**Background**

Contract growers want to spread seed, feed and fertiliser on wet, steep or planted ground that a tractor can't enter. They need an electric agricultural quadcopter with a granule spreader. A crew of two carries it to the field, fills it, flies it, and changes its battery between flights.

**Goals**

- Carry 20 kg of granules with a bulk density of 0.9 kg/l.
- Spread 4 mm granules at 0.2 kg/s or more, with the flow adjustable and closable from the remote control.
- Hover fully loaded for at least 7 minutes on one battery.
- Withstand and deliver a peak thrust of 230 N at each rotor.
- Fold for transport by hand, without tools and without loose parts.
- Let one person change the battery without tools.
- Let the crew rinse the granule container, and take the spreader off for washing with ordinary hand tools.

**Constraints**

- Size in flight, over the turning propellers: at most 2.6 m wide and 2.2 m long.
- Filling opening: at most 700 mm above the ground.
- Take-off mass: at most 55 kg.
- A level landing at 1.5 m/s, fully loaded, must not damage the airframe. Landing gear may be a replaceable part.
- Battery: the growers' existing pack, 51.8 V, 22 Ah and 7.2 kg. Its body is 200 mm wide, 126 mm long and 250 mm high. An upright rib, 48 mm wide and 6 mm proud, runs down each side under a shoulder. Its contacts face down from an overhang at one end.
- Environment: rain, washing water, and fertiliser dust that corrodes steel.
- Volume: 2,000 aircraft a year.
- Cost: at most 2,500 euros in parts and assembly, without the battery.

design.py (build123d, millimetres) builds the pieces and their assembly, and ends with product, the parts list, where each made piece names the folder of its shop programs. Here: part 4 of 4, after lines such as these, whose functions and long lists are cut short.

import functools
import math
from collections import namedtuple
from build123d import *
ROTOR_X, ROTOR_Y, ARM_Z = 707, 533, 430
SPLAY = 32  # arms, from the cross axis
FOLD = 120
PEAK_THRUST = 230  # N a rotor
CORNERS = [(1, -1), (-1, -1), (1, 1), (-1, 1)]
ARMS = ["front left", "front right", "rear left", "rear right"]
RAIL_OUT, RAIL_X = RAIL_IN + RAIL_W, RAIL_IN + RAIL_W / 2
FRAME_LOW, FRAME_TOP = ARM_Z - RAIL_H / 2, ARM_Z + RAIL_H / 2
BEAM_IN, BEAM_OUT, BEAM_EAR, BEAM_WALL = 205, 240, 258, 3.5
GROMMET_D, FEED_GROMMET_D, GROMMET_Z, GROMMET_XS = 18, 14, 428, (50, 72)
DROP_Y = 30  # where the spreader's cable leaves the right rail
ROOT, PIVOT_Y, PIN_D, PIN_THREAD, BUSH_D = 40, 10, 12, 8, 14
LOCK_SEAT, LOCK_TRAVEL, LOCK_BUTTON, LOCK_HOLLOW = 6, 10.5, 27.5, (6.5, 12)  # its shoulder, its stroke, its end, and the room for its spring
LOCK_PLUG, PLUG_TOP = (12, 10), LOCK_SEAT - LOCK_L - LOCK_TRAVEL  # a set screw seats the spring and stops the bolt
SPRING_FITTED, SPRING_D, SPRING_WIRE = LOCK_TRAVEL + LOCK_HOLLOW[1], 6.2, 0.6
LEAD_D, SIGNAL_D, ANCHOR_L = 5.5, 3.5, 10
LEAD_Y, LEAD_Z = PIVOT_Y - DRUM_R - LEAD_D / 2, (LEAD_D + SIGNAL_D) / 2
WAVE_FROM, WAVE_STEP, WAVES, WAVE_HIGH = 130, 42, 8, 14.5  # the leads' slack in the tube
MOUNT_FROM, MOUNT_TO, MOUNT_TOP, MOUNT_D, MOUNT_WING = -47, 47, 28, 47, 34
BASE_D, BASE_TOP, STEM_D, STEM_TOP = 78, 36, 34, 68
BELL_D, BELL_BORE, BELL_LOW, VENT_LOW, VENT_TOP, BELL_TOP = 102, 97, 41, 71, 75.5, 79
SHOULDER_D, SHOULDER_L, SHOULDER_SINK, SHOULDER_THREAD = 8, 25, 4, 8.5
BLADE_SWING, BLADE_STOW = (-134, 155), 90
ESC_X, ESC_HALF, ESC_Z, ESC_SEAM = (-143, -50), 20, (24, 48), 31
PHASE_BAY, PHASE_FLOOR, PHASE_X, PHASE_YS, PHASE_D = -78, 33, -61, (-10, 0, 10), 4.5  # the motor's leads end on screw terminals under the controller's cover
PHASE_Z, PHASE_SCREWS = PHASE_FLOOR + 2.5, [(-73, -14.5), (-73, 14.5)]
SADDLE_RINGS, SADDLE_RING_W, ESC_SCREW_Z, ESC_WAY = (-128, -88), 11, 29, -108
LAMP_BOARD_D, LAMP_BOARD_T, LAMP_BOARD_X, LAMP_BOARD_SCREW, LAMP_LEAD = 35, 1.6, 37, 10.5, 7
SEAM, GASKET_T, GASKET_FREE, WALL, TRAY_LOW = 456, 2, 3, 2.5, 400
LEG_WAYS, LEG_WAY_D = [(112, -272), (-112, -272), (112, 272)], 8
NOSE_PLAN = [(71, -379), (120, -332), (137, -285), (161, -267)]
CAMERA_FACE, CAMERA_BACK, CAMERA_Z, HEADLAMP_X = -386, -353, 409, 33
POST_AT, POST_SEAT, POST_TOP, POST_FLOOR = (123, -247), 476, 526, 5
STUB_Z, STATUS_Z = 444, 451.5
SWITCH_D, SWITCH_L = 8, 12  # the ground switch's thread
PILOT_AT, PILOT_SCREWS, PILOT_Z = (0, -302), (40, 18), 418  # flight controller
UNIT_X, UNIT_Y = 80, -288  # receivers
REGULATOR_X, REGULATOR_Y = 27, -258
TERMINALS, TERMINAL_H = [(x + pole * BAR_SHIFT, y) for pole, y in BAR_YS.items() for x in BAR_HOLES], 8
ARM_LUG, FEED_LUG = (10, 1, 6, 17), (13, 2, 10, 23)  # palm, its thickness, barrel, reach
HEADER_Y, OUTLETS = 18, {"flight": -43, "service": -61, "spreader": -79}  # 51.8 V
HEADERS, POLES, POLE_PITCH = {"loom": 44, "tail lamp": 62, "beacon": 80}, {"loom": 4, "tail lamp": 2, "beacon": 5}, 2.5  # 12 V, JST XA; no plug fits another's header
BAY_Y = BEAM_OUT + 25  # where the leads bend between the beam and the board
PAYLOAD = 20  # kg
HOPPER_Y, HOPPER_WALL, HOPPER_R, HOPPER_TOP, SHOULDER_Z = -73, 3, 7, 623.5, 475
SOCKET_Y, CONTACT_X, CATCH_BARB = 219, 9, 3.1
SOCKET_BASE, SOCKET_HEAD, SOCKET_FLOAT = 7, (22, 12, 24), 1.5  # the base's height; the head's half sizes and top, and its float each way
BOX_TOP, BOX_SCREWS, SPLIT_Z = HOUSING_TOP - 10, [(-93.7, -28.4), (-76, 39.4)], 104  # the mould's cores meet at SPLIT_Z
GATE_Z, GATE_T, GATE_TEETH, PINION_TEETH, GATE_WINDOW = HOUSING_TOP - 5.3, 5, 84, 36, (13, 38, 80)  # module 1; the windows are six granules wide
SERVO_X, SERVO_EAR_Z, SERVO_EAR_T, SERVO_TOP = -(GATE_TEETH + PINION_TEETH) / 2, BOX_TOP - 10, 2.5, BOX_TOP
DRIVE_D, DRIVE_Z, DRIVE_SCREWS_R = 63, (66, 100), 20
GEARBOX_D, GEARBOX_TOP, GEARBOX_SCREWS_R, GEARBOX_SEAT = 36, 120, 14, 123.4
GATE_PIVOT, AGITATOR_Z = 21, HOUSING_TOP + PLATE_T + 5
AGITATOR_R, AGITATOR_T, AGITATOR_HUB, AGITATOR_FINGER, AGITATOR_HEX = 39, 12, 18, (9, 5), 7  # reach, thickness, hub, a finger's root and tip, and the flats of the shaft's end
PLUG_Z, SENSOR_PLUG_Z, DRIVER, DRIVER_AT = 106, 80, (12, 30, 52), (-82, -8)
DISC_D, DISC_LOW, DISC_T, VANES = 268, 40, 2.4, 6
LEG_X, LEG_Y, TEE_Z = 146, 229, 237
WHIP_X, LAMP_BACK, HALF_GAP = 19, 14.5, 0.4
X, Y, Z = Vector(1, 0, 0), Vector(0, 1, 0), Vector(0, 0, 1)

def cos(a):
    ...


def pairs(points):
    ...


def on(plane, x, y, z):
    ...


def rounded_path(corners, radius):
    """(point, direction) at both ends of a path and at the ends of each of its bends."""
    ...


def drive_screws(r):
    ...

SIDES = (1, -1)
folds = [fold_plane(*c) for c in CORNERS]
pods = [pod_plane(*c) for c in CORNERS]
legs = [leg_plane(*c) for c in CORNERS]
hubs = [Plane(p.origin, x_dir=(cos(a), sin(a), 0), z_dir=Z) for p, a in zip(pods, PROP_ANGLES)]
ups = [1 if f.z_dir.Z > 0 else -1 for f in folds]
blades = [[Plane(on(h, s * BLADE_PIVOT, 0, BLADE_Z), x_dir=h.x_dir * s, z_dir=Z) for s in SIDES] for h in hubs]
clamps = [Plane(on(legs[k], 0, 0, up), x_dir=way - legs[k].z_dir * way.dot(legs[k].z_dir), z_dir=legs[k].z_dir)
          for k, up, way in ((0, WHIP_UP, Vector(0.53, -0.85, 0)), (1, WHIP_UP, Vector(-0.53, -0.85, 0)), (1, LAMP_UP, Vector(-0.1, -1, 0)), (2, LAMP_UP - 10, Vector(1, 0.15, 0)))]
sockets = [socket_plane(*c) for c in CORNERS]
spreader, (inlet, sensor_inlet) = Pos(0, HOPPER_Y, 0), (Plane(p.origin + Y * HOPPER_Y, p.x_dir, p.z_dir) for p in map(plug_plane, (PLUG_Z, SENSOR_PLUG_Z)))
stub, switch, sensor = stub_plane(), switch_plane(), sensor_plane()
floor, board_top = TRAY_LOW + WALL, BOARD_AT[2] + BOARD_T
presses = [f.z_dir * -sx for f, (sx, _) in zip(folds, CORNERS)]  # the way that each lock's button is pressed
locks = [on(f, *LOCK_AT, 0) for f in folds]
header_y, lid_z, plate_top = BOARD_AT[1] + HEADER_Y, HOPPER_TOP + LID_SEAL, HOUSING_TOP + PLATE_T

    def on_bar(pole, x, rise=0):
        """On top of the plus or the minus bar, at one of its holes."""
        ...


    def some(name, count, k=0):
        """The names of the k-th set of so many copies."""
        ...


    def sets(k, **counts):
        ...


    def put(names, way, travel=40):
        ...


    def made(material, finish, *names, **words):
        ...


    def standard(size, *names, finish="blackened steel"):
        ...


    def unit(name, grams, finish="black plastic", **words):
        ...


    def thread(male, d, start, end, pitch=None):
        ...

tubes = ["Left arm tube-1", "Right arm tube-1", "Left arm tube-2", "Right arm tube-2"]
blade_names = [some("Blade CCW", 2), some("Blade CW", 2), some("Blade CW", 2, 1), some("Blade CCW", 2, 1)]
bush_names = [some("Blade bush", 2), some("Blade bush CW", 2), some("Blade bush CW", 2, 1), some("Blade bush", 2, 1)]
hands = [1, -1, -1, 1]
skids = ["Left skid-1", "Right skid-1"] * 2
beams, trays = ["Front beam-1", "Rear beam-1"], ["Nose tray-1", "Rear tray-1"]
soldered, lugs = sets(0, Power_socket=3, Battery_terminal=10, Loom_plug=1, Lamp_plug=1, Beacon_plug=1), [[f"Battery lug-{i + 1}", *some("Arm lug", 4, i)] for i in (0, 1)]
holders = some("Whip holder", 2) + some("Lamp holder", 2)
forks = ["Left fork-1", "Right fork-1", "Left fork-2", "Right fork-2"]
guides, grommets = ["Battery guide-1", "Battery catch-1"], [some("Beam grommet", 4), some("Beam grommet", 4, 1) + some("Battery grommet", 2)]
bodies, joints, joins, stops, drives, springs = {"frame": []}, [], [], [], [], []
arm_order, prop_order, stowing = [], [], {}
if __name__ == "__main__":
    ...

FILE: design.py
    for k, (name, fold, pod, hub, up) in enumerate(zip(ARMS, folds, pods, hubs, ups)):
        n, out, side = k + 1, pod.x_dir, pod.y_dir
        outers, inners, washers = some("Bearing outer ring", 2, k), some("Bearing inner ring", 2, k), some("Blade washer", 4, k)
        bushes, sleeves, saddles, press = bush_names[k], some("Blade sleeve", 2, k), some("Saddle", 2, k), presses[k]
        bodies[f"{name} lock"] = [f"Lock bolt-{n}"]
        bodies[f"{name} arm"] = [tubes[k], *outers, *sets(k, Arm_socket=1, Cable_guide=1, Hinge_bush=2, Tube_pin=1, Saddle=2, Saddle_screw=2, Saddle_nut=2, Speed_controller=1, Controller_screw=4, Motor_mount=1, Mount_screw=3, Clocking_screw=1,
                                                           Terminal_cover=1, Terminal_cover_screw=2, Motor_base=1, Preload_spring=1, Motor_screw=4, Stator=1, Lamp_lens=1, Lamp_seal=1, Lamp_board=1, Lamp_board_screw=2, Lens_screw=2)]
        bodies[f"{name} rotor"] = [*inners, *washers, *sets(k, Bearing_spacer=1, Motor_shaft=1, Shaft_washer=1, Shaft_screw=1, Magnet_ring=1, Bell_cap=1, Hub_plate=1, Hub_screw=4, Wave_washer=2, Hub_strap=1, Blade_screw=2)]
        stowed = {f"{name} blade 1": -BLADE_STOW * CORNERS[k][0], f"{name} blade 2": BLADE_STOW * CORNERS[k][0]}
        stowing |= stowed
        joints += [{"name": f"{name} lock", "type": "slide", "on": "frame", "moves": f"{name} lock", "at": locks[k], "axis": press, "range": [0, LOCK_TRAVEL]},
                   {"name": f"{name} fold", "type": "hinge", "on": "frame", "moves": f"{name} arm", "at": on(fold, 0, PIVOT_Y, 0), "axis": fold.z_dir, "range": [0, FOLD],
                    "after": {f"{name} lock": LOCK_TRAVEL, **stowed}, "holds_by": [f"Lock bolt-{n}", f"Arm socket-{n}"]},
                   {"name": f"{name} rotor", "type": "hinge", "on": f"{name} arm", "moves": f"{name} rotor", "at": on(pod, 0, 0, BELL_LOW), "axis": Z}]
        for i, plane in enumerate(blades[k]):
            bodies[f"{name} blade {i + 1}"] = [blade_names[k][i], bushes[i], sleeves[i]]
            joins += [[blade_names[k][i], bushes[i], "overmould"], [sleeves[i], bushes[i], "press"]]
            joints += [{"name": f"{name} blade {i + 1}", "type": "hinge", "on": f"{name} rotor", "moves": f"{name} blade {i + 1}", "at": plane.origin, "axis": Z * hands[k], "range": BLADE_SWING, "holds_by": [washers[2 + i], blade_names[k][i]]}]
        stops += [{"joint": f"{name} {j}", "at": at, "between": [f"{piece}-{n}", other]} for j, at, piece, other in
                  (("lock", 0, "Lock bolt", forks[k]), ("lock", LOCK_TRAVEL, "Lock bolt", f"Lock plug-{n}"), ("fold", 0, "Arm socket", forks[k]), ("fold", FOLD, "Arm socket", forks[k]))]
        springs += [{"copy": f"Lock spring-{n}", "from": ["frame", locks[k] - press * PLUG_TOP], "to": [f"{name} lock", locks[k] - press * (PLUG_TOP + SPRING_FITTED)]}]
        drives += [{"joint": f"{name} rotor", "by": [f"Stator-{n}", f"Magnet ring-{n}"], "rated": 5.5, "peak": 9.5, "speed": 27000}]  # 58 A and 100 A
        joins += [[tubes[k], f"Arm socket-{n}", "glue"], [f"Tube pin-{n}", f"Arm socket-{n}", "glue"], *[[half, tubes[k], "clamp"] for half in saddles], [f"Motor mount-{n}", tubes[k], "clamp"],
                  [f"Stator-{n}", f"Motor base-{n}", "glue"], [f"Magnet ring-{n}", f"Bell cap-{n}", "glue"], [f"Motor shaft-{n}", f"Bell cap-{n}", "press"],
                  [f"Cable anchor-{n}", forks[k], "glue"], [f"Cable guide-{n}", f"Arm socket-{n}", "glue"], *[[pin, beams[k // 2], "press"] for pin in some("Fork dowel", 2, k)],
                  *[[b, f"Arm socket-{n}", "press"] for b in some("Hinge bush", 2, k)], [outers[0], f"Motor base-{n}", "press"]]
        arm_order += [
            put(some("Fork dowel", 2, k), out), put(forks[k], out), put(some("Fork screw", 4, k), out, 50), put(f"Cable anchor-{n}", out),
            {"group": f"bell {n}", "steps": [{"put": [f"Bell cap-{n}"]}, put(f"Motor shaft-{n}", Z, 50), put(f"Magnet ring-{n}", -Z, 45)]},
            {"group": f"motor {n}", "steps": [{"put": [f"Motor base-{n}"]}, put([outers[0], inners[0]], -Z), put(f"Bearing spacer-{n}", Z), put(f"Preload spring-{n}", Z), put([outers[1], inners[1]], Z), put(f"Stator-{n}", Z),
                                             put(f"@bell {n}", Z, 50), put(f"Shaft washer-{n}", -Z), put(f"Shaft screw-{n}", -Z)]},
            {"group": f"lamp {n}", "steps": [{"put": [f"Lamp lens-{n}"]}, put(f"Lamp seal-{n}", -out), put(f"Lamp board-{n}", -out), put(some("Lamp board screw", 2, k), -out)]},
            {"group": f"arm {n}", "steps": [
                {"put": [f"Arm socket-{n}"]}, put(f"Cable guide-{n}", -out, 120), *[put(b, fold.z_dir * s) for b, s in zip(some("Hinge bush", 2, k), SIDES)], put(tubes[k], out, 60), put(f"Tube pin-{n}", fold.z_dir, 55),
                put(saddles[0], side), put(saddles[1], -side), put(some("Saddle screw", 2, k), side), put(some("Saddle nut", 2, k), -side), put(f"Speed controller-{n}", Z),
                *[put(some("Controller screw", 2, 2 * k + i), side * s) for i, s in enumerate(SIDES)], put(f"Motor mount-{n}", out, 100), put(f"Clocking screw-{n}", Z), put(some("Mount screw", 3, k), side),
                put(f"@motor {n}", Z), put(some("Motor screw", 4, k), -Z, 70), put(f"Terminal cover-{n}", Z), put(some("Terminal cover screw", 2, k), Z),
                put(f"@lamp {n}", out), put(some("Lens screw", 2, k), out)]},
            put(f"@arm {n}", out), put(f"Hinge pin-{n}", fold.z_dir * up, 80), put(f"Hinge washer-{n}", fold.z_dir * -up, 20), put(f"Hinge nut-{n}", fold.z_dir * -up, 20),
            put(f"Lock bolt-{n}", press, 70), put(f"Lock spring-{n}", press), put(f"Lock plug-{n}", press, 20)]
        prop_order += [*[{"group": f"blade {n}.{i + 1}", "steps": [{"put": [bushes[i]]}, put(blade_names[k][i], Z), put(sleeves[i], Z, 20)]} for i in (0, 1)],
                       put(f"Hub plate-{n}", Z), put(some("Hub screw", 4, k), Z), put(washers[:2], Z), put(f"@blade {n}.1", Z), put(f"@blade {n}.2", Z), put(washers[2:], Z),
                       put(some("Wave washer", 2, k), Z), put(f"Hub strap-{n}", Z), put(some("Blade screw", 2, k), Z)]

    bodies |= {"disc": ["Disc-1", "Disc screw-1", "Disc motor rotor-1"], "agitator": ["Agitator-1", "Agitator washer-1", "Agitator screw-1", "Gearbox output-1"], "gate": ["Gate-1"], "pinion": ["Pinion-1", "Servo output-1"]}
    joints += [{"name": "disc", "type": "hinge", "on": "frame", "moves": "disc", "at": [0, HOPPER_Y, DRIVE_Z[0]], "axis": Z},
               {"name": "agitator", "type": "hinge", "on": "frame", "moves": "agitator", "at": [0, HOPPER_Y, GEARBOX_TOP], "axis": Z},
               {"name": "gate", "type": "hinge", "on": "frame", "moves": "gate", "at": [0, HOPPER_Y, GATE_Z + 1], "axis": Z, "range": [0, 90]},
               {"name": "pinion", "type": "hinge", "on": "frame", "moves": "pinion", "at": [SERVO_X, HOPPER_Y, GATE_Z - 4], "axis": Z}]
    drives += [{"joint": "disc", "by": ["Disc motor-1", "Disc motor rotor-1"], "rated": 0.7, "peak": 1.4, "speed": 6600},  # 0.24 kg/s thrown from the vanes' tips take 0.47, the agitator and seals 0.19
               {"joint": "gate", "by": ["Servo-1", "Servo output-1"], "rated": 1, "peak": 2.2, "speed": 120}]  # the servo's 1 N m through 36 to 84 teeth
    joins += [*[[f"Foot-{k + 1}", skids[k], "press"] for k in range(4)], *[[f"Tee body-{k + 1}", skids[k], "clamp"] for k in range(4)],
              *[[h, s, "clamp"] for h, s in zip(holders, (skids[0], skids[1], skids[1], skids[0]))],
              *[[f"Whip antenna-{n}", f"Whip holder-{n}", "glue"] for n in (1, 2)], *[[f"Leg lamp-{n}", f"Lamp holder-{n}", "glue"] for n in (1, 2)],
              *[[n, "Camera housing-1", "glue"] for n in ("Camera-1", "Headlamp-1", "Headlamp-2")], ["Status lamp-1", "Nose tray-1", "glue"],
              *[[n, "Nose tray-1", "glue"] for n in ("Satellite receiver-1", "Radio receiver-1", "Regulator-1", "Regulator-2", "Nose gasket-1", "Breather-1")], *[[n, "Rear tray-1", "glue"] for n in ("Rear gasket-1", "Breather-2")],  # adhesive tape
              *[[n, "Distribution board-1", "solder"] for n in soldered],
              *[[f"Power plug-{n}", f"Power socket-{n}", "snap"] for n in (1, 2, 3)], *[[g, trays[y > 0], "snap"] for g, (_, y) in zip(some("Leg grommet", 3), LEG_WAYS)],
              *[[g, wall, "snap"] for row, *walls in zip(grommets, beams, trays) for g in row for wall in walls], *[[n, "Hopper-1", "crimp"] for n in some("Rivet nut", 3)],
              ["Battery-1", "Battery catch-1", "snap"], ["Grommet-1", "Right rail-1", "snap"], ["Lid-1", "Hopper-1", "snap"], ["Lid seal-1", "Lid-1", "glue"],
              ["Lip seal-1", "Pod cap-1", "press"], ["Lip seal-2", "Spreader housing-1", "press"], ["Spreader driver-1", "Spreader housing-1", "glue"]]

    # Every screw into metal is set in threadlocker; on those of the lenses and trays it is a dry nylon patch, since the liquid cracks PC and ASA.
    # The screws in the ends of shafts only retain, and carry no torque.
    # The front arms are folded before the rear ones and opened after them, so that the aircraft stays on its feet without its battery.
    # Each lock's plug is run in until the pressed button just frees the arm, and its bolt is greased.
    # Each bell is balanced to G2.5 with putty inside its cap before it goes on its bearings.
    # For washing, the disc comes off by one screw, and the spreader by two plugs and three screws; it leaves under the nose. The hopper is rinsed in place, and lifts out once its keepers are unscrewed.
    order = [
        {"put": ["Front beam-1"]}, put(["Left rail-1", "Right rail-1"], Y), put("Rear beam-1", Y), put(some("Rail screw", 8), Z), put(some("Rail screw", 8, 1), -Z), put("Grommet-1", -Z, 10), put("Bulkhead-1", Z, 60),
        *[step for i, s in enumerate(SIDES) for step in (put(some("Bulkhead screw", 2, i), X * -s), put(guides[i], X * -s), put(some("Guide screw", 4, i), X * -s),
                                                         put(some("Stowing clip", 2, i), X * s), put(some("Clip screw", 8, i), X * s, 70))],
        put(some("Hopper buffer", 4), Z), *arm_order, put(some("Leg socket", 4), -Z), put(some("Leg socket screw", 12), -Z, 70),
        *[{"group": f"skid {n}", "steps": [{"put": [skids[n - 1]]}, {"put": [f"Foot-{n}"], "along": skids[n - 1]}, {"put": [f"Foot-{n + 2}"], "along": skids[n - 1]}]} for n in (1, 2)],
        put("@skid 1", -Z, 45), put("@skid 2", -Z, 45),
        *[put(f"Leg bolt-{k + 1}", p.y_dir, 45) for k, p in enumerate(sockets)],
        *[put(f"Tee body-{k + 1}", -p.y_dir) for k, p in enumerate(legs) if k % 2 == 0], *[put(f"Tee cap-{k + 1}", p.y_dir) for k, p in enumerate(legs) if k % 2],
        put("Brace-1", legs[0].y_dir), put("Brace-2", legs[2].y_dir),
        *[put(f"Tee cap-{k + 1}", p.y_dir) for k, p in enumerate(legs) if k % 2 == 0], *[put(f"Tee body-{k + 1}", -p.y_dir) for k, p in enumerate(legs) if k % 2],
        *[step for k, p in enumerate(legs) for step in (put(some("Tee screw", 2, k), p.y_dir), put(f"Brace bolt-{k + 1}", p.y_dir), put(f"Brace nut-{k + 1}", -p.y_dir, 15))],
        *[step for k, p in enumerate(clamps) for step in (put(f"Leg strap-{k + 1}", -p.x_dir, 20), put(holders[k], p.x_dir, 20), put(some("Strap screw", 2, k), p.x_dir))],
        *[step for k in (0, 1) for step in (put(f"Leg lamp-{k + 1}", clamps[k + 2].x_dir), put(f"Whip antenna-{k + 1}", -clamps[k].z_dir, 22))],
        put(["Battery socket-1", "Socket head-1"], Z), put(some("Battery socket screw", 2), Z), put("Nose tray-1", -Y), put("Rear tray-1", Y), put(some("Tray screw", 8), Z),
        put(grommets[0], -Y, 12), put(grommets[1][:-1], Y, 12), put(grommets[1][-1], Y, 12), put(some("Leg grommet", 3), -Z, 8), put(some("Breather", 2), Z, 60),
        {"group": "board", "steps": [{"put": ["Distribution board-1"]}, put(soldered, Z)]},
        put("@board", Z, 60), put(some("Board screw", 8), Z, 60), put(some("Bar spacer", 5), Z), put(some("Bus bar", 2), Z),
        {"put": lugs[0], "path": [[0, 0, 12], [0, 14, 0], [0, 0, 40]]}, put(some("Plus screw", 5), Z), put(lugs[1], Z), put(some("Minus screw", 5), Z), put(some("Power plug", 3), Z), put("Beacon-1", stub.z_dir, 12), put("Beacon nut-1", -stub.z_dir, 8),
        {"group": "camera", "steps": [{"put": ["Camera housing-1"]}, put(["Camera-1", *some("Headlamp", 2)], Y)]}, put("@camera", -Y, 45), put(some("Camera screw", 2), Y, 20), put("Status lamp-1", Y, 10),
        put("Ground switch-1", switch.z_dir, 14), put("Ground switch nut-1", -switch.z_dir, 12),
        put([*some("Regulator", 2), *some("Damper", 4), "Satellite receiver-1", "Radio receiver-1"], Z, 60), put("Flight controller-1", Z, 50), put(some("Damper screw", 4), Z, 50), put(["Nose gasket-1", "Rear gasket-1"], Z),
        {"group": "nose", "steps": [{"put": ["Nose cover-1"]}, put(some("Antenna post", 2), Z), put(some("Antenna nut", 2), -Z)]},
        put("@nose", Z), put("Rear cover-1", Z, 60), put(some("Cover screw", 8), -Z, 70),
        {"group": "cap", "steps": [{"put": ["Pod cap-1"]}, {"put": ["Cap seal-1"], "in_place": "opened"}, put("Lip seal-1", -Z)]},  # the ring is stretched into its groove
        {"group": "servo", "steps": [{"put": ["Box lid-1"]}, put("Box gasket-1", -Z), put(["Servo-1", "Servo output-1"], -Z), put(some("Servo screw", 4), -Z)]},
        {"group": "spreader", "steps": [
            {"put": ["Spreader housing-1"]}, put(["Disc motor-1", "Disc motor rotor-1", "Gearbox output-1"], -Z, 95), put(some("Gearbox screw", 3), Z), put("Lip seal-2", Z), put("@cap", -Z), put(some("Disc motor screw", 3), -Z),
            put("Sensor plug-1", sensor_inlet.z_dir), {"put": ["Sensor plug nut-1"], "path": [sensor_inlet.z_dir * -10, Z * 70]}, put("Spreader plug-1", inlet.z_dir), {"put": ["Plug nut-1"], "path": [inlet.z_dir * -10, Z * 50]},
            put("Spreader driver-1", Z, 75), put("@servo", Z, 55), put("Gate-1", Z), put("Pinion-1", Z),
            put("Outlet plate-1", Z), put(some("Box screw", 2), Z), put("Agitator-1", Z), put("Agitator washer-1", Z), put("Agitator screw-1", Z)]},
        {"group": "hopper", "steps": [{"put": ["Hopper-1"]}, put("Empty sensor-1", sensor.z_dir), {"put": ["Sensor nut-1"], "path": [sensor.z_dir * -30, Z * 480]}, put(some("Rivet nut", 3), -Z, 20)]},
        put("@hopper", Z, 520), *[{"put": some("Keeper", 1, i), "path": [[8 * s, 0, 0], [0, 0, -30]]} for i, s in enumerate(SIDES)], put(some("Keeper screw", 4), -Z),
        {"put": ["@spreader"], "path": [[0, 0, -25], [0, -330, 0]]}, put(some("Spreader screw", 3), -Z, 45), {"put": ["Disc-1"], "path": [[0, 0, -16], [0, -330, 0]]}, put("Disc screw-1", -Z, 15),
        *prop_order,
        {"group": "lid", "steps": [{"put": ["Lid-1"]}, put("Lid seal-1", -Z)]}, put("@lid", Z), put("Battery-1", Z, 280)]

    def lead(d, finish, *corners, body="frame", beyond=None):
        """A cable through corners, bent at over three diameters; what lies beyond a plane belongs to that body."""
        owner = lambda p: beyond[1] if beyond and beyond[0].to_local_coords(p).X > 0 else body
        return {"d": d, "finish": finish, "through": [[owner(p), p, way] for p, way in rounded_path(corners, 3.2 * d)]}

    # Rails. 51.8 V, 130 A in a loaded hover and 370 A for seconds: battery, anti-spark socket, two 4 AWG leads, two bus bars; from these by bolted lugs and two 10 AWG wires
    # to each speed controller (80 A, 120 A peak), which drives its motor through three 12 AWG phase leads and its lamp board at 12 V, 35 mA. That current never enters the board.
    # 51.8 V from the board, through fuses that break 1,500 A, on latched plugs that fit no 12 V header: the flight regulator (fuse 2 A; 12 V for flight controller and receivers alone), the service regulator
    # (2 A; 12 V for camera and lamps, and through the loom and 0.5 A fuses for the tail's lamp and beacon), the spreader's driver (5 A; 24 V disc motor, 7.4 V servo, 12 V empty sensor).
    # Each speed controller has its own signal lead from the flight controller, and so has the battery, which reports charge, cells, current and temperature.
    # Spreader and beacon share a separate, isolated bus in the loom. The grommets of both bays are filled with silicone once wired.
    # Stop: radio disarm; when their signal fails the controllers cut off and the driver shuts the gate; pulling the battery isolates everything.
    # Ground switch: after power-up and after each disarming the flight controller keeps rotors and disc off until the button is held for 1 s, and for 10 s more, so that whoever pressed it can step back; it ignores the button while the rotors turn.
    # An arm's three leads come with its controller, laced side by side, and are threaded inward before their lugs are crimped on. The fork's anchor grips them; folding winds
    # 37 mm of them on the guide's drum, out of a wave of 50 mm in the tube. An elastic cord, laced to them at both ends of the wave, draws them back with 15 N as the arm opens.
    RED, BLACK, GREY = "red rubber", "black rubber", "grey rubber"
    COLOUR, header_z, high = {1: RED, -1: BLACK}, board_top + 10, GROMMET_Z + 4
    pilot_back, pilot_z, unit_z = PILOT_AT[1] + PILOT_SCREWS[1] + 6, PILOT_Z + 15, floor + 15

    def from_lug(pole, x, lug):
        return on_bar(pole, x, lug[2] / 2) - Y * lug[3]

    plus, minus = (from_lug(pole, 0, FEED_LUG) for pole in SIDES)
    cables = [lead(11, RED, (plus.X, SOCKET_Y + 4, GROMMET_Z), plus), lead(11, BLACK, (minus.X, SOCKET_Y + 4, GROMMET_Z), (minus.X, BEAM_OUT + 12, GROMMET_Z), minus - Y * 8, minus)]

    def from_board(at, z, x):
        """From a plug on the board, over the bus bars, to a grommet in the rear beam."""
        return (at, header_y, z), (at, header_y, STUB_Z + 2), (x, BAY_Y + 10, high + 10), (x, BEAM_OUT + 12, high)

    def into_rail(x, sy, shift, rise):
        """From a grommet along a beam's trough into a rail."""
        sx = math.copysign(1, x)
        return (x, sy * 226, high), (sx * 104, sy * 221, high + 6), (sx * (RAIL_X + shift), sy * 186, ARM_Z + rise)

    def to_nose(x, shift, rise):
        return *into_rail(x, -1, shift, rise)[::-1], (x, REGULATOR_Y, high)

    for (sx, sy), name, fold, pod, up in zip(CORNERS, ARMS, folds, pods, ups):
        arm = f"{name} arm"

        def in_fold(along, rise, across=LEAD_Y):
            return on(fold, along, across, up * rise)

        def down_arm(rise):
            """Through anchor and guide, in a wave along the tube, and up into the controller."""
            wave = [in_fold(WAVE_FROM + WAVE_STEP * (k + 0.5), rise, WAVE_HIGH * (-1) ** k) for k in range(WAVES)]
            return in_fold(WAVE_FROM - WAVE_STEP / 3, rise), *wave, in_fold(WAVE_FROM + WAVE_STEP * WAVES, rise, 0), *[on(pod, ESC_WAY - rise, 0, z) for z in (rise - 4, ESC_Z[0])]

        def from_rail(shift, rise):
            """Where a lead that comes along the rail turns into the fold."""
            meet = in_fold(0, rise)
            return meet + fold.x_dir * ((RAIL_X + shift - abs(meet.X)) / cos(SPLAY))

        for s in SIDES:  # the outer and the inner lead; the bar that it is bolted to gives each its pole
            x, lug, rise = sx * (GROMMET_XS[sy > 0] + 3 * s), from_lug(s * sx, sx * GROMMET_XS[sy > 0], ARM_LUG), s * LEAD_Z
            if sy > 0:
                way = (x, 221 + 3 * s, GROMMET_Z - 1), (sx * (110 + 2 * s), 218 + 3 * s, high + rise / 2), in_fold(-52 + s, rise)
            else:
                way = (x, 216 + 3 * s, GROMMET_Z - 1), (sx * (100 + s), 216 + 3 * s, GROMMET_Z - 8), (sx * (RAIL_X + 3 * s), 180 + s, ARM_Z - 2), (sx * (RAIL_X + 3 * s), -160, ARM_Z - 2), from_rail(3 * s, rise)
            cables += [lead(LEAD_D, COLOUR[s * sx], lug, (lug.X, BAY_Y - 3.5, lug.Z), (x, BEAM_OUT + 9, GROMMET_Z - 1), *way, *down_arm(rise), beyond=(fold, arm))]
        x, port = sx * (GROMMET_XS[1] - 2 * sy), sx * (26 - 2 * sy)
        way = (*into_rail(x, -1, 0, -6.4), (sx * RAIL_X, 160, ARM_Z - 6.4), from_rail(0, 0)) if sy > 0 else ((x, -226, high), (sx * 114, -222, ARM_Z + 2), in_fold(-48, 0))
        cables += [lead(SIGNAL_D, GREY, (port, pilot_back, pilot_z), (port, pilot_back + 12 + 2 * sy, pilot_z), (x, REGULATOR_Y + 2 * sy, high), *way, *down_arm(0), beyond=(fold, arm))]
        cables += [lead(2.5, "white rubber", *[in_fold(WAVE_FROM + WAVE_STEP * k, -LEAD_Z - (LEAD_D + 2.5) / 2, 0) for k in (0, WAVES)], body=arm)]  # the elastic cord
        cables += [lead(PHASE_D, BLACK, *[on(pod, x, y, z) for x, z in ((PHASE_X, PHASE_Z), (-46.5, PHASE_Z), (-39.5, BASE_TOP + 2.8), (-34, BASE_TOP + 2.8))], body=arm) for y in PHASE_YS]
        cables += [lead(1.7, finish, on(pod, ESC_WAY + 11.5, y, ESC_Z[0]), on(pod, ESC_WAY + 11.5, y, LAMP_LEAD), on(pod, LAMP_BOARD_X, y, LAMP_LEAD), body=arm) for y, finish in ((-2.1, RED), (2.1, BLACK))]

    def up_leg(k, clamp, start, sy):
        """From a unit on a leg, up behind the leg and through the tray's floor."""
        sx = CORNERS[k][0]
        return on(clamp, *start), on(clamp, start[0], 0, start[2] + 14), (sx * (LEG_X + 8), sy * (LEG_Y + 22), 334), (sx * (LEG_X - 2), sy * (LEG_Y + 24), 372), (*LEG_WAYS[k], 388), (*LEG_WAYS[k], high)

    rtk, radio = Vector(UNIT_X, UNIT_Y - 8, unit_z), Vector(-UNIT_X, UNIT_Y - 8, unit_z)

    def onto(top, x, y, rise=14):
        return top + Vector(x, y, rise), top + Vector(x, y, 0)

    pilot, flight, service = Vector(*PILOT_AT, PILOT_Z + 20), Vector(-REGULATOR_X, REGULATOR_Y, unit_z), Vector(REGULATOR_X, REGULATOR_Y, unit_z)
    driver_x, driver_y, trough_x = DRIVER_AT[0] + DRIVER[0] / 2, HOPPER_Y + DRIVER_AT[1] + DRIVER[1] / 2, SERVO_X + 11.6

    def to_driver(plug, deep, rise=0):
        """From the back of a panel socket."""
        bend = on(plug, 0, 0, -deep - 4) + Z * rise
        return on(plug, 0, 0, -deep) + Z * rise, bend, (bend.X, driver_y, bend.Z)

    (near, far), outlet_z, lamps_y, service_y = GROMMET_XS, board_top + 16.5, CAMERA_FACE + WALL + 20, REGULATOR_Y - 12
    cables += [
        lead(4, GREY, *from_board(HEADERS["loom"], header_z, near), *into_rail(near, 1, -2.2, 4), *to_nose(near - 2, -2.2, 4), *onto(service, -8, 0, high - unit_z)),
        lead(3, GREY, (SOCKET_HEAD[0], SOCKET_Y + 3, FRAME_TOP + 11), (44, SOCKET_Y + 3, FRAME_TOP + 11), (44, SOCKET_Y + 3, high + 10), *into_rail(near, 1, 2.2, 4)[1:], *to_nose(near + 2, 2.2, 4), (16, -266, pilot_z + 3), (16, pilot_back, pilot_z + 3)),
        *[lead(3.5, BLACK, *from_board(OUTLETS[use], outlet_z, x), *into_rail(x, 1, shift, 4), *to_nose(x, shift, 4), *onto(top, dx, dy, high - unit_z))
          for use, x, shift, top, dx, dy in (("flight", 2 - near, 0.3, flight, 8, 2), ("service", -2 - near, 4, service, -18, -7))],
        lead(5, BLACK, *from_board(OUTLETS["spreader"], outlet_z, -far), *into_rail(-far, 1, -4, 4), (-RAIL_X, DROP_Y, ARM_Z + 4), (-RAIL_X, DROP_Y, 370), (-134, 26, 200), on(inlet, 0, 0, 48), on(inlet, 0, 0, 20)),
        lead(3, BLACK, on(sensor, 0, 0, 20), on(sensor, 0, 0, 42), on(sensor_inlet, 0, 0, 40), on(sensor_inlet, 0, 0, 16)),
        lead(2.5, GREY, *to_driver(sensor_inlet, 8.5)),
        *[lead(1.7, finish, *to_driver(inlet, 10, rise)) for rise, finish in ((-2, RED), (0, GREY), (2, BLACK))],
        *[lead(2, BLACK, *[(x, HOPPER_Y + y, z) for x, y in ((driver_x, -15), (trough_x, -15), (trough_x, 0), (end, 0))], (end, HOPPER_Y, DRIVE_Z[1]))
          for z, end in ((SPLIT_Z + 2.6 + 2.2 * k, -26 + 2.3 * k) for k in range(3))],
        *[lead(1.5, finish, (driver_x, HOPPER_Y + y, 92), (SERVO_X - 10, HOPPER_Y + y, 92)) for y, finish in ((0, RED), (2, GREY), (4, BLACK))],
        lead(3, BLACK, *onto(flight, 18, -3, 33)[::-1], *onto(pilot, -9, 16, 12.5)),
        *[lead(2.5, RED, *onto(flight, x, -9, 24)[::-1], *onto(top, -14 * s, 17, 24)) for s, x, top in ((1, 22, rtk), (-1, -12, radio))],
        lead(2.5, GREY, *onto(service, -20, 6, 31)[::-1], *onto(pilot, 8, 16, 10.5)),
        lead(3, GREY, *onto(rtk, -12, 0, 33)[::-1], *onto(pilot, 26, 0, 12.5)),
        lead(3, GREY, *onto(radio, 12, 0, 33)[::-1], *onto(pilot, -26, 0, 12.5)),
        *[lead(2.5, BLACK, (*top, POST_SEAT - 16), (*top, FRAME_TOP - 15), (s * 110, -234, FRAME_TOP + 4), (s * 102, -226, FRAME_TOP + 4),
               (s * far, -220, GROMMET_Z - 2), (s * far, REGULATOR_Y, GROMMET_Z - 2), *onto(rtk, 10 * s, 12, 24 - 10 * s))
          for s, top in zip(SIDES, pairs([POST_AT]))],
        lead(3, BLACK, (0, lamps_y, CAMERA_Z), (0, -334, CAMERA_Z), (-52, -334, 432), *onto(radio, 10, -14)),
        lead(2, RED, (2.6, lamps_y, CAMERA_Z), (2.6, -330, CAMERA_Z), (14, service_y - 10, CAMERA_Z), (14, service_y, CAMERA_Z)),
        *[lead(2.5, BLACK, (s * HEADLAMP_X, lamps_y, CAMERA_Z), (s * HEADLAMP_X, -330, CAMERA_Z), (14 + 6 * s, service_y - 10, CAMERA_Z), (14 + 6 * s, service_y, CAMERA_Z)) for s in SIDES],
        lead(2, GREY, (0, NOSE_PLAN[0][1] + WALL + 1.5, STATUS_Z), *onto(pilot, 0, -16, 13.5)),
        lead(2, GREY, on(switch, 0, 0, -SWITCH_L), on(switch, 0, 0, -SWITCH_L - 14), *onto(pilot, 20, -14, 12)),
        lead(2, BLACK, *up_leg(0, clamps[0], (WHIP_X, 0, 12), -1), (60, -272, 446), *onto(radio, 4, 14, 28)),
        lead(2, BLACK, *up_leg(1, clamps[1], (WHIP_X, 0, 12), -1), *onto(radio, -10, 14, 14.5)),
        lead(2, BLACK, *up_leg(1, clamps[2], (22, 0, 29), -1), (-70, -274, 446), *onto(service, 8, -8, 28)),
        lead(2, BLACK, *up_leg(2, clamps[3], (22, 0, 29), 1), (HEADERS["tail lamp"], header_y, STUB_Z), (HEADERS["tail lamp"], header_y, header_z)),
        lead(2, GREY, on(stub, 0, 0, -WALL - 5), on(stub, 0, 0, -36), (HEADERS["beacon"], header_y, STUB_Z), (HEADERS["beacon"], header_y, header_z))]

    ALU, NYLON, DARK, BLACK_PLASTIC, PALE = "aluminium 6061-T6", "PA6-GF30", "#3d3f40 plastic", "#141414 plastic", "#8a8c8c plastic"
    ANODISED = "#161616 anodised aluminium"
    GEAR_MOTOR = "brushless gear motor 63 mm, 24 V 80 W 1100 rpm, with direct rear shaft and 36 mm 10:1 planetary gearbox, 7 mm hexagon on its output"
    CONTROLLER = "potted FOC speed controller 14S 80 A, 120 A peak, IPX7, with leads, covered phase terminals and 12 V lamp output"
    MOTOR, SERVO = "frameless outrunner motor 90 x 20, 100 rpm/V, 14S 4 kW", "waterproof servo 40 x 20, 7.4 V, 1 N m, 270 degrees, flatted shaft"
    SOCKET = "sealed anti-spark blind-mate blade socket, floating 1.5 mm each way, with guide pins and data pins, 60 V 200 A, 400 A peak"
    rotors = lambda turns: {f"{name} rotor": 360 * turns * hand for name, hand in zip(ARMS, hands)}

    product = {
        "name": "Agricultural quadcopter with granule spreader",
        "yearly": 2000,
        "balances": True,
        "pieces": {
            **made(ALU, ANODISED, "Left rail", "Right rail", "Left fork", "Right fork", "Arm socket", "Motor mount", "Motor base", "Bell cap", "Hub plate", "Hub strap", "Blade bush", "Blade bush CW", "Brace", "Pod cap"),
            **made("aluminium 6061-T4", ANODISED, "Left skid", "Right skid"),
            **made("aluminium A380", "#161616 paint", "Front beam", "Rear beam"),
            **made("copper", "tin", "Bus bar"),
            **made(ALU, "aluminium", "Bearing spacer"),
            **made("aluminium 5052-H32", ANODISED, "Bulkhead", "Keeper"),
            **made("stainless steel 303", "stainless steel", "Motor shaft", "Lock bolt"),
            **made("stainless steel 316", "stainless steel", "Hinge pin"),
            **made("stainless steel 304", "stainless steel", "Outlet plate", "Agitator", "Pinion"),
            **made("stainless steel 304", "stainless steel", "Lock spring"),  # spring-hard wire
            **made("acetal (POM)", "white plastic", "Gate"),
            **made(NYLON, "#3b4141 plastic", "Blade CCW", "Blade CW"),
            **made("TPU", PALE, "Stowing clip"),
            **made(ALU, "#4c4f4f anodised aluminium", "Leg socket"),
            **made("ASA", DARK, "Nose cover", "Nose tray", "Rear cover", "Rear tray", "Lid"),
            **made("ASA", BLACK_PLASTIC, "Camera housing"),
            **made(NYLON, BLACK_PLASTIC, "Saddle", "Cable guide", "Spreader housing", "Box lid", "Disc"),
            **made(NYLON, PALE, "Battery guide", "Battery catch", "Tee body", "Tee cap", "Whip holder", "Lamp holder", "Leg strap"),
            **made("PC", "#46e046 plastic", "Lamp lens"),
            **made("HDPE", "#f0eeea plastic", "Hopper"),
            **made("rubber EPDM", "#6a6c6c rubber", "Foot"),
            **made("foam", "black rubber", "Nose gasket", "Rear gasket", "Lid seal", "Box gasket"),
            **made("FR4", "green plastic", "Distribution board", "Lamp board"),
            # Fertiliser rusts steel: the standard screws, nuts and washers are A2 stainless, the blackened ones too
            **standard("ISO7380 M5x10", "Rail screw"),
            **standard("ISO7380 M5x10", "Plus screw", finish="stainless steel"),
            **standard("ISO7380 M5x16", "Minus screw", finish="stainless steel"),
            **standard("ISO7380 M4x6", "Bulkhead screw"),
            **standard("ISO7380 M4x8", "Guide screw", "Keeper screw"),
            **standard("ISO7380 M4x8", "Agitator screw", finish="stainless steel"),
            **standard("ISO7380 M4x10", "Disc screw", finish="stainless steel"),
            **standard("ISO7380 M4x12", "Clip screw", "Tray screw", "Battery socket screw"),
            **standard("ISO7380 M3x6", "Damper screw"),
            **standard("ISO7380 M3x8", "Controller screw", "Lens screw"),
            **standard("ISO7380 M3x10", "Clocking screw"),
            **standard("ISO7380 M3x8", "Gearbox screw", finish="stainless steel"),
            **standard("ISO7380 M3x20", "Terminal cover screw"),
            **standard("ISO7380 M3x12", "Disc motor screw", finish="stainless steel"),
            **standard("ISO7380 M3x25", "Brace bolt"),
            **standard("ISO4762 M3x16", "Saddle screw"),
            **standard("ISO4762 M4x12", "Motor screw"),
            **standard("ISO4762 M4x14", "Mount screw"),
            **standard("ISO4762 M4x18", "Hub screw"),
            **standard("ISO4762 M4x35", "Leg bolt"),
            **standard("ISO4762 M5x12", "Shaft screw"),
            **standard("ISO4762 M5x40", "Leg socket screw"),
            **standard("ISO4762 M6x16", "Fork screw"),
            **standard("ISO4762 M4x40", "Spreader screw", finish="stainless steel"),
            **standard("ISO4026 M12x10", "Lock plug"),
            **standard("TAPPING 2.2x6.5", "Lamp board screw"),
            **standard("TAPPING 2.9x9.5", "Board screw", "Servo screw", finish="stainless steel"),
            **standard("TAPPING 2.9x19", "Box screw", finish="stainless steel"),
            **standard("TAPPING 2.9x13", "Tee screw", "Strap screw"),
            **standard("TAPPING 3.5x13", "Cover screw", "Camera screw"),
            **standard("ISO10511 M3", "Saddle nut", "Brace nut"),
            **standard("ISO7040 M8", "Hinge nut"),
            **standard("ISO4035 M6", "Beacon nut"),
            **standard("ISO4035 M10x0.75", "Antenna nut"),
            **standard("ISO4035 M12x1", "Sensor nut", "Plug nut", finish="stainless steel"),
            **standard("ISO4035 M8x1", "Sensor plug nut", "Ground switch nut", finish="stainless steel"),
            **standard("DIN137 M8", "Wave washer"),  # form A
            **standard("ISO2338 4x16", "Fork dowel", finish="stainless steel"),
            **standard("ISO2338 5x45", "Tube pin"),
            **standard("ORING 32.5x2", "Lamp seal", finish="black rubber"),
            **standard("ORING 61x2", "Cap seal", finish="black rubber"),
            **standard("BEARING 6001", "Bearing outer ring", "Bearing inner ring", finish="steel"),
            "Hinge washer": unit("heavy washer DIN 7349 M8", 9, "blackened steel", material="stainless steel 304"),
            "Shaft washer": unit("large washer ISO 7093 M5", 1.5, "stainless steel", material="stainless steel 304"),
            "Agitator washer": unit("large washer ISO 7093 M4", 0.8, "stainless steel", material="stainless steel 304"),
            "Blade washer": unit("polymer thrust washer 8 x 18 x 1.5, thickness within 0.05", 0.4, material="acetal (POM)"),
            "Blade screw": unit("low-head shoulder screw 8 x 25, M6, A4-80, with locking patch", 14, "blackened steel", material="stainless steel 316", threads=[thread(True, 6, (0, 0, -SHOULDER_L), (0, 0, -SHOULDER_L - SHOULDER_THREAD))]),
            "Blade sleeve": unit("high-load polymer plain bearing 8 x 10 x 12, 150 MPa, dry running", 0.5),
            "Preload spring": unit("stainless wave spring for a 6001 bearing, 27.5 x 22.5, 67 N at 2 mm", 0.5, "stainless steel", material="stainless spring steel 301", flexible=True),
            "Rivet nut": unit("closed rivet nut M4, A2", 2, "stainless steel", material="stainless steel 304", threads=[thread(False, 4, (0, 0, 0), (0, 0, -12))], set=True),
            "Hinge bush": unit("flanged high-load polymer plain bearing 12 x 14 x 10, 150 MPa", 0.8),
            "Left arm tube": unit("carbon fibre tube 40 x 36 x 601.5, drilled, left", 220, "#3a3a3c plastic", material="carbon fibre"),
            "Right arm tube": unit("carbon fibre tube 40 x 36 x 601.5, drilled, right", 220, "#3a3a3c plastic", material="carbon fibre"),
            "Stator": unit(MOTOR, 520, "copper"),
            "Magnet ring": unit(MOTOR, 270, "#161616 paint", material="mild steel S235"),
            "Speed controller": unit(CONTROLLER, 200, "#1a1a1a paint", threads=[*[thread(False, 3, (x, s * ESC_HALF, ESC_SCREW_Z), (x, s * (ESC_HALF - 7), ESC_SCREW_Z)) for x in SADDLE_RINGS for s in SIDES],
                                                                                *[thread(False, 3, (x, y, PHASE_FLOOR), (x, y, PHASE_FLOOR - 7)) for x, y in PHASE_SCREWS]]),
            "Terminal cover": unit(CONTROLLER, 10, "#1a1a1a plastic"),
            "Hopper buffer": unit("rubber buffer 15 x 20, M4 x 10 stud", 7, "black rubber", material="rubber NR", threads=[thread(True, 4, (0, 0, 0), (0, 0, -10))]),
            "Cable anchor": unit("slotted rubber strain-relief insert 18 x 10, for flat cable 14 x 5", 2, "black rubber", material="rubber EPDM"),
            "Grommet": unit("rubber grommet for a 12 mm hole", 0.6, "black rubber", material="rubber EPDM"),
            "Beam grommet": unit("rubber grommet for an 18 mm hole", 1, "black rubber", material="rubber EPDM"),
            "Battery grommet": unit("rubber grommet for a 14 mm hole", 0.8, "black rubber", material="rubber EPDM"),
            "Leg grommet": unit("rubber grommet for an 8 mm hole", 0.3, "black rubber", material="rubber EPDM"),
            "Breather": unit("adhesive ePTFE membrane vent 12 mm, IP67", 0.2, "white plastic"),
            "Whip antenna": unit("2.4 GHz whip antenna 7 x 92", 9, PALE),
            "Leg lamp": unit("sealed LED marker lamp 12 V 0.5 W", 7, "#62c862 plastic"),
            "Antenna post": unit("helical GNSS antenna 33 x 50, M10 stud", 28, DARK, threads=[thread(True, 10, (0, 0, 0), (0, 0, -16), 0.75)]),
            "Camera": unit("sealed camera module 12 V 1.5 W, 120 degrees", 15),
            "Headlamp": unit("sealed LED spot 20 mm in an aluminium body, 12 V 1.5 W", 14, "white plastic"),
            "Status lamp": unit("LED indicator 5 mm, 5 V 0.1 W", 0.4, "white plastic"),
            "Ground switch": unit("sealed momentary push button, M8 x 1, IP67", 5, "#c8302a plastic", threads=[thread(True, SWITCH_D, (0, 0, 0), (0, 0, -SWITCH_L), 1)]),

            "Damper": unit("silicone damper 8 x 8, M3, thread-forming stud", 2, "black rubber", threads=[thread(True, 3, (0, 0, 0), (0, 0, -6), -0.5), thread(False, 3, (0, 0, 8), (0, 0, 3))]),
            "Flight controller": unit("flight controller 12 V 3 W with gyroscopes, accelerometers, barometer and isolated CAN ports", 95),
            "Satellite receiver": unit("dual-antenna RTK receiver with heading, 12 V 1 W", 40),
            "Radio receiver": unit("2.4 GHz control and video link, 12 V 3 W", 45),
            "Regulator": unit("potted DC-DC converter 60 V to 12 V 3 A, short-circuit proof", 50),
            "Power socket": unit("Molex Micro-Fit 4-pole header, 600 V 8.5 A", 1),
            "Power plug": unit("Molex Micro-Fit 4-pole latching plug, 600 V 8.5 A", 1, material="PA6"),
            "Battery terminal": unit("REDCUBE M5 screw terminal 85 A", 5, "brass", material="brass C360", threads=[thread(False, 5, (0, 0, TERMINAL_H), (0, 0, 0))]),
            "Bar spacer": unit("tinned brass spacer 5.3 x 10 x 6", 3, "tin", material="brass C360"),
            "Battery lug": unit("tinned copper tube lug 25 mm2, M5, sleeved", 10, "tin", material="copper"),
            "Arm lug": unit("tinned copper tube lug 6 mm2, M5, sleeved", 3, "tin", material="copper"),
            **{name: unit(f"JST XA {poles}-pole header with its latching plug, 3 A", 1, "white plastic") for name, poles in zip(("Loom plug", "Lamp plug", "Beacon plug"), POLES.values())},
            "Beacon": unit("remote-ID beacon with stub antenna, 12 V 0.3 W, M6 stud", 8, threads=[thread(True, 6, (0, 0, 0), (0, 0, -WALL - 5))]),
            "Battery socket": unit(SOCKET, 40),
            "Socket head": unit(SOCKET, 60),
            "Battery": unit("lithium battery pack 14S 51.8 V 22 Ah in a hard case, with fuse, protection, thermistor, CAN gauge and power switch", 7200, "#1c1c1c plastic"),
            "Empty sensor": unit("capacitive level sensor M12, 12 V 0.1 W", 16, threads=[thread(True, 12, (0, 0, 0), (0, 0, -14), 1)]),
            "Disc motor": unit(GEAR_MOTOR, 440, "steel", threads=[*[thread(False, 3, (x, y, DRIVE_Z[0]), (x, y, DRIVE_Z[0] + 7)) for x, y in drive_screws(DRIVE_SCREWS_R)],
                                                                  *[thread(False, 3, (x, y, GEARBOX_TOP), (x, y, GEARBOX_TOP - 6)) for x, y in drive_screws(GEARBOX_SCREWS_R)]]),
            "Disc motor rotor": unit(GEAR_MOTOR, 20, "steel", threads=[thread(False, 4, (0, 0, DISC_LOW + 6), (0, 0, DISC_LOW + 16))]),
            "Gearbox output": unit(GEAR_MOTOR, 14, "steel", threads=[thread(False, 4, (0, 0, AGITATOR_Z + AGITATOR_T - 0.2), (0, 0, AGITATOR_Z + AGITATOR_T - 8.2))]),
            "Lip seal": unit("shaft seal 8 x 16 x 5", 2, "black rubber", material="rubber NBR"),
            "Servo": unit(SERVO, 58),
            "Servo output": unit(SERVO, 4, "steel"),
            "Spreader driver": unit("potted spreader driver 22 to 60 V, 200 W, with motor, servo and sensor outputs", 50),
            "Spreader plug": unit("sealed T-coded 4-pole M12 panel socket with plug, 63 V 12 A", 18, threads=[thread(True, 12, (0, 0, 0), (0, 0, -10), 1)]),
            "Sensor plug": unit("sealed keyed 3-pole M8 panel socket with plug, 60 V 3 A", 8, threads=[thread(True, 8, (0, 0, 0), (0, 0, -8.5), 1)]),
        },
        "bodies": bodies,
        "joins": joins,
        "joints": joints,
        "stops": stops,
        "springs": springs,
        "couples": [{"follows": "pinion", "drive": "gate", "ratio": -GATE_TEETH / PINION_TEETH, "between": ["Pinion-1", "Gate-1"]},
                    {"follows": "agitator", "drive": "disc", "ratio": 0.1, "between": ["Gearbox output-1", "Disc motor rotor-1"], "unit": True}],
        "drives": drives,
        "carries": [{"on": ["Hopper-1"], "newtons": 9.81 * PAYLOAD}],
        "tools": [{"on": "Hopper-1", "at": [0, HOPPER_Y, 380], "payload_kg": PAYLOAD}],
        "cables": cables,
        "order": order,
        "show": [{"move": {**rotors(2), "disc": 720}, "seconds": 1},
                 {"move": {**rotors(7), "disc": 2160, "gate": 90}, "seconds": 1.5, "steady": True},
                 {"move": {**rotors(9), "disc": 3600, "gate": 0}, "seconds": 1.2},
                 {"move": stowing, "seconds": 0.7},
                 {"move": {f"{name} lock": LOCK_TRAVEL for name in ARMS}, "seconds": 0.4},
                 {"move": {f"{name} fold": FOLD for name in ARMS}, "seconds": 2}],
        "spec": {"grams": 25700, "volts": 51.8, "loads": [{"on": f"Motor mount-{k + 1}", "newtons": PEAK_THRUST, "way": Z, "at": on(pods[k], 0, 0, MOUNT_TOP)} for k in (0, 2)]},
    }
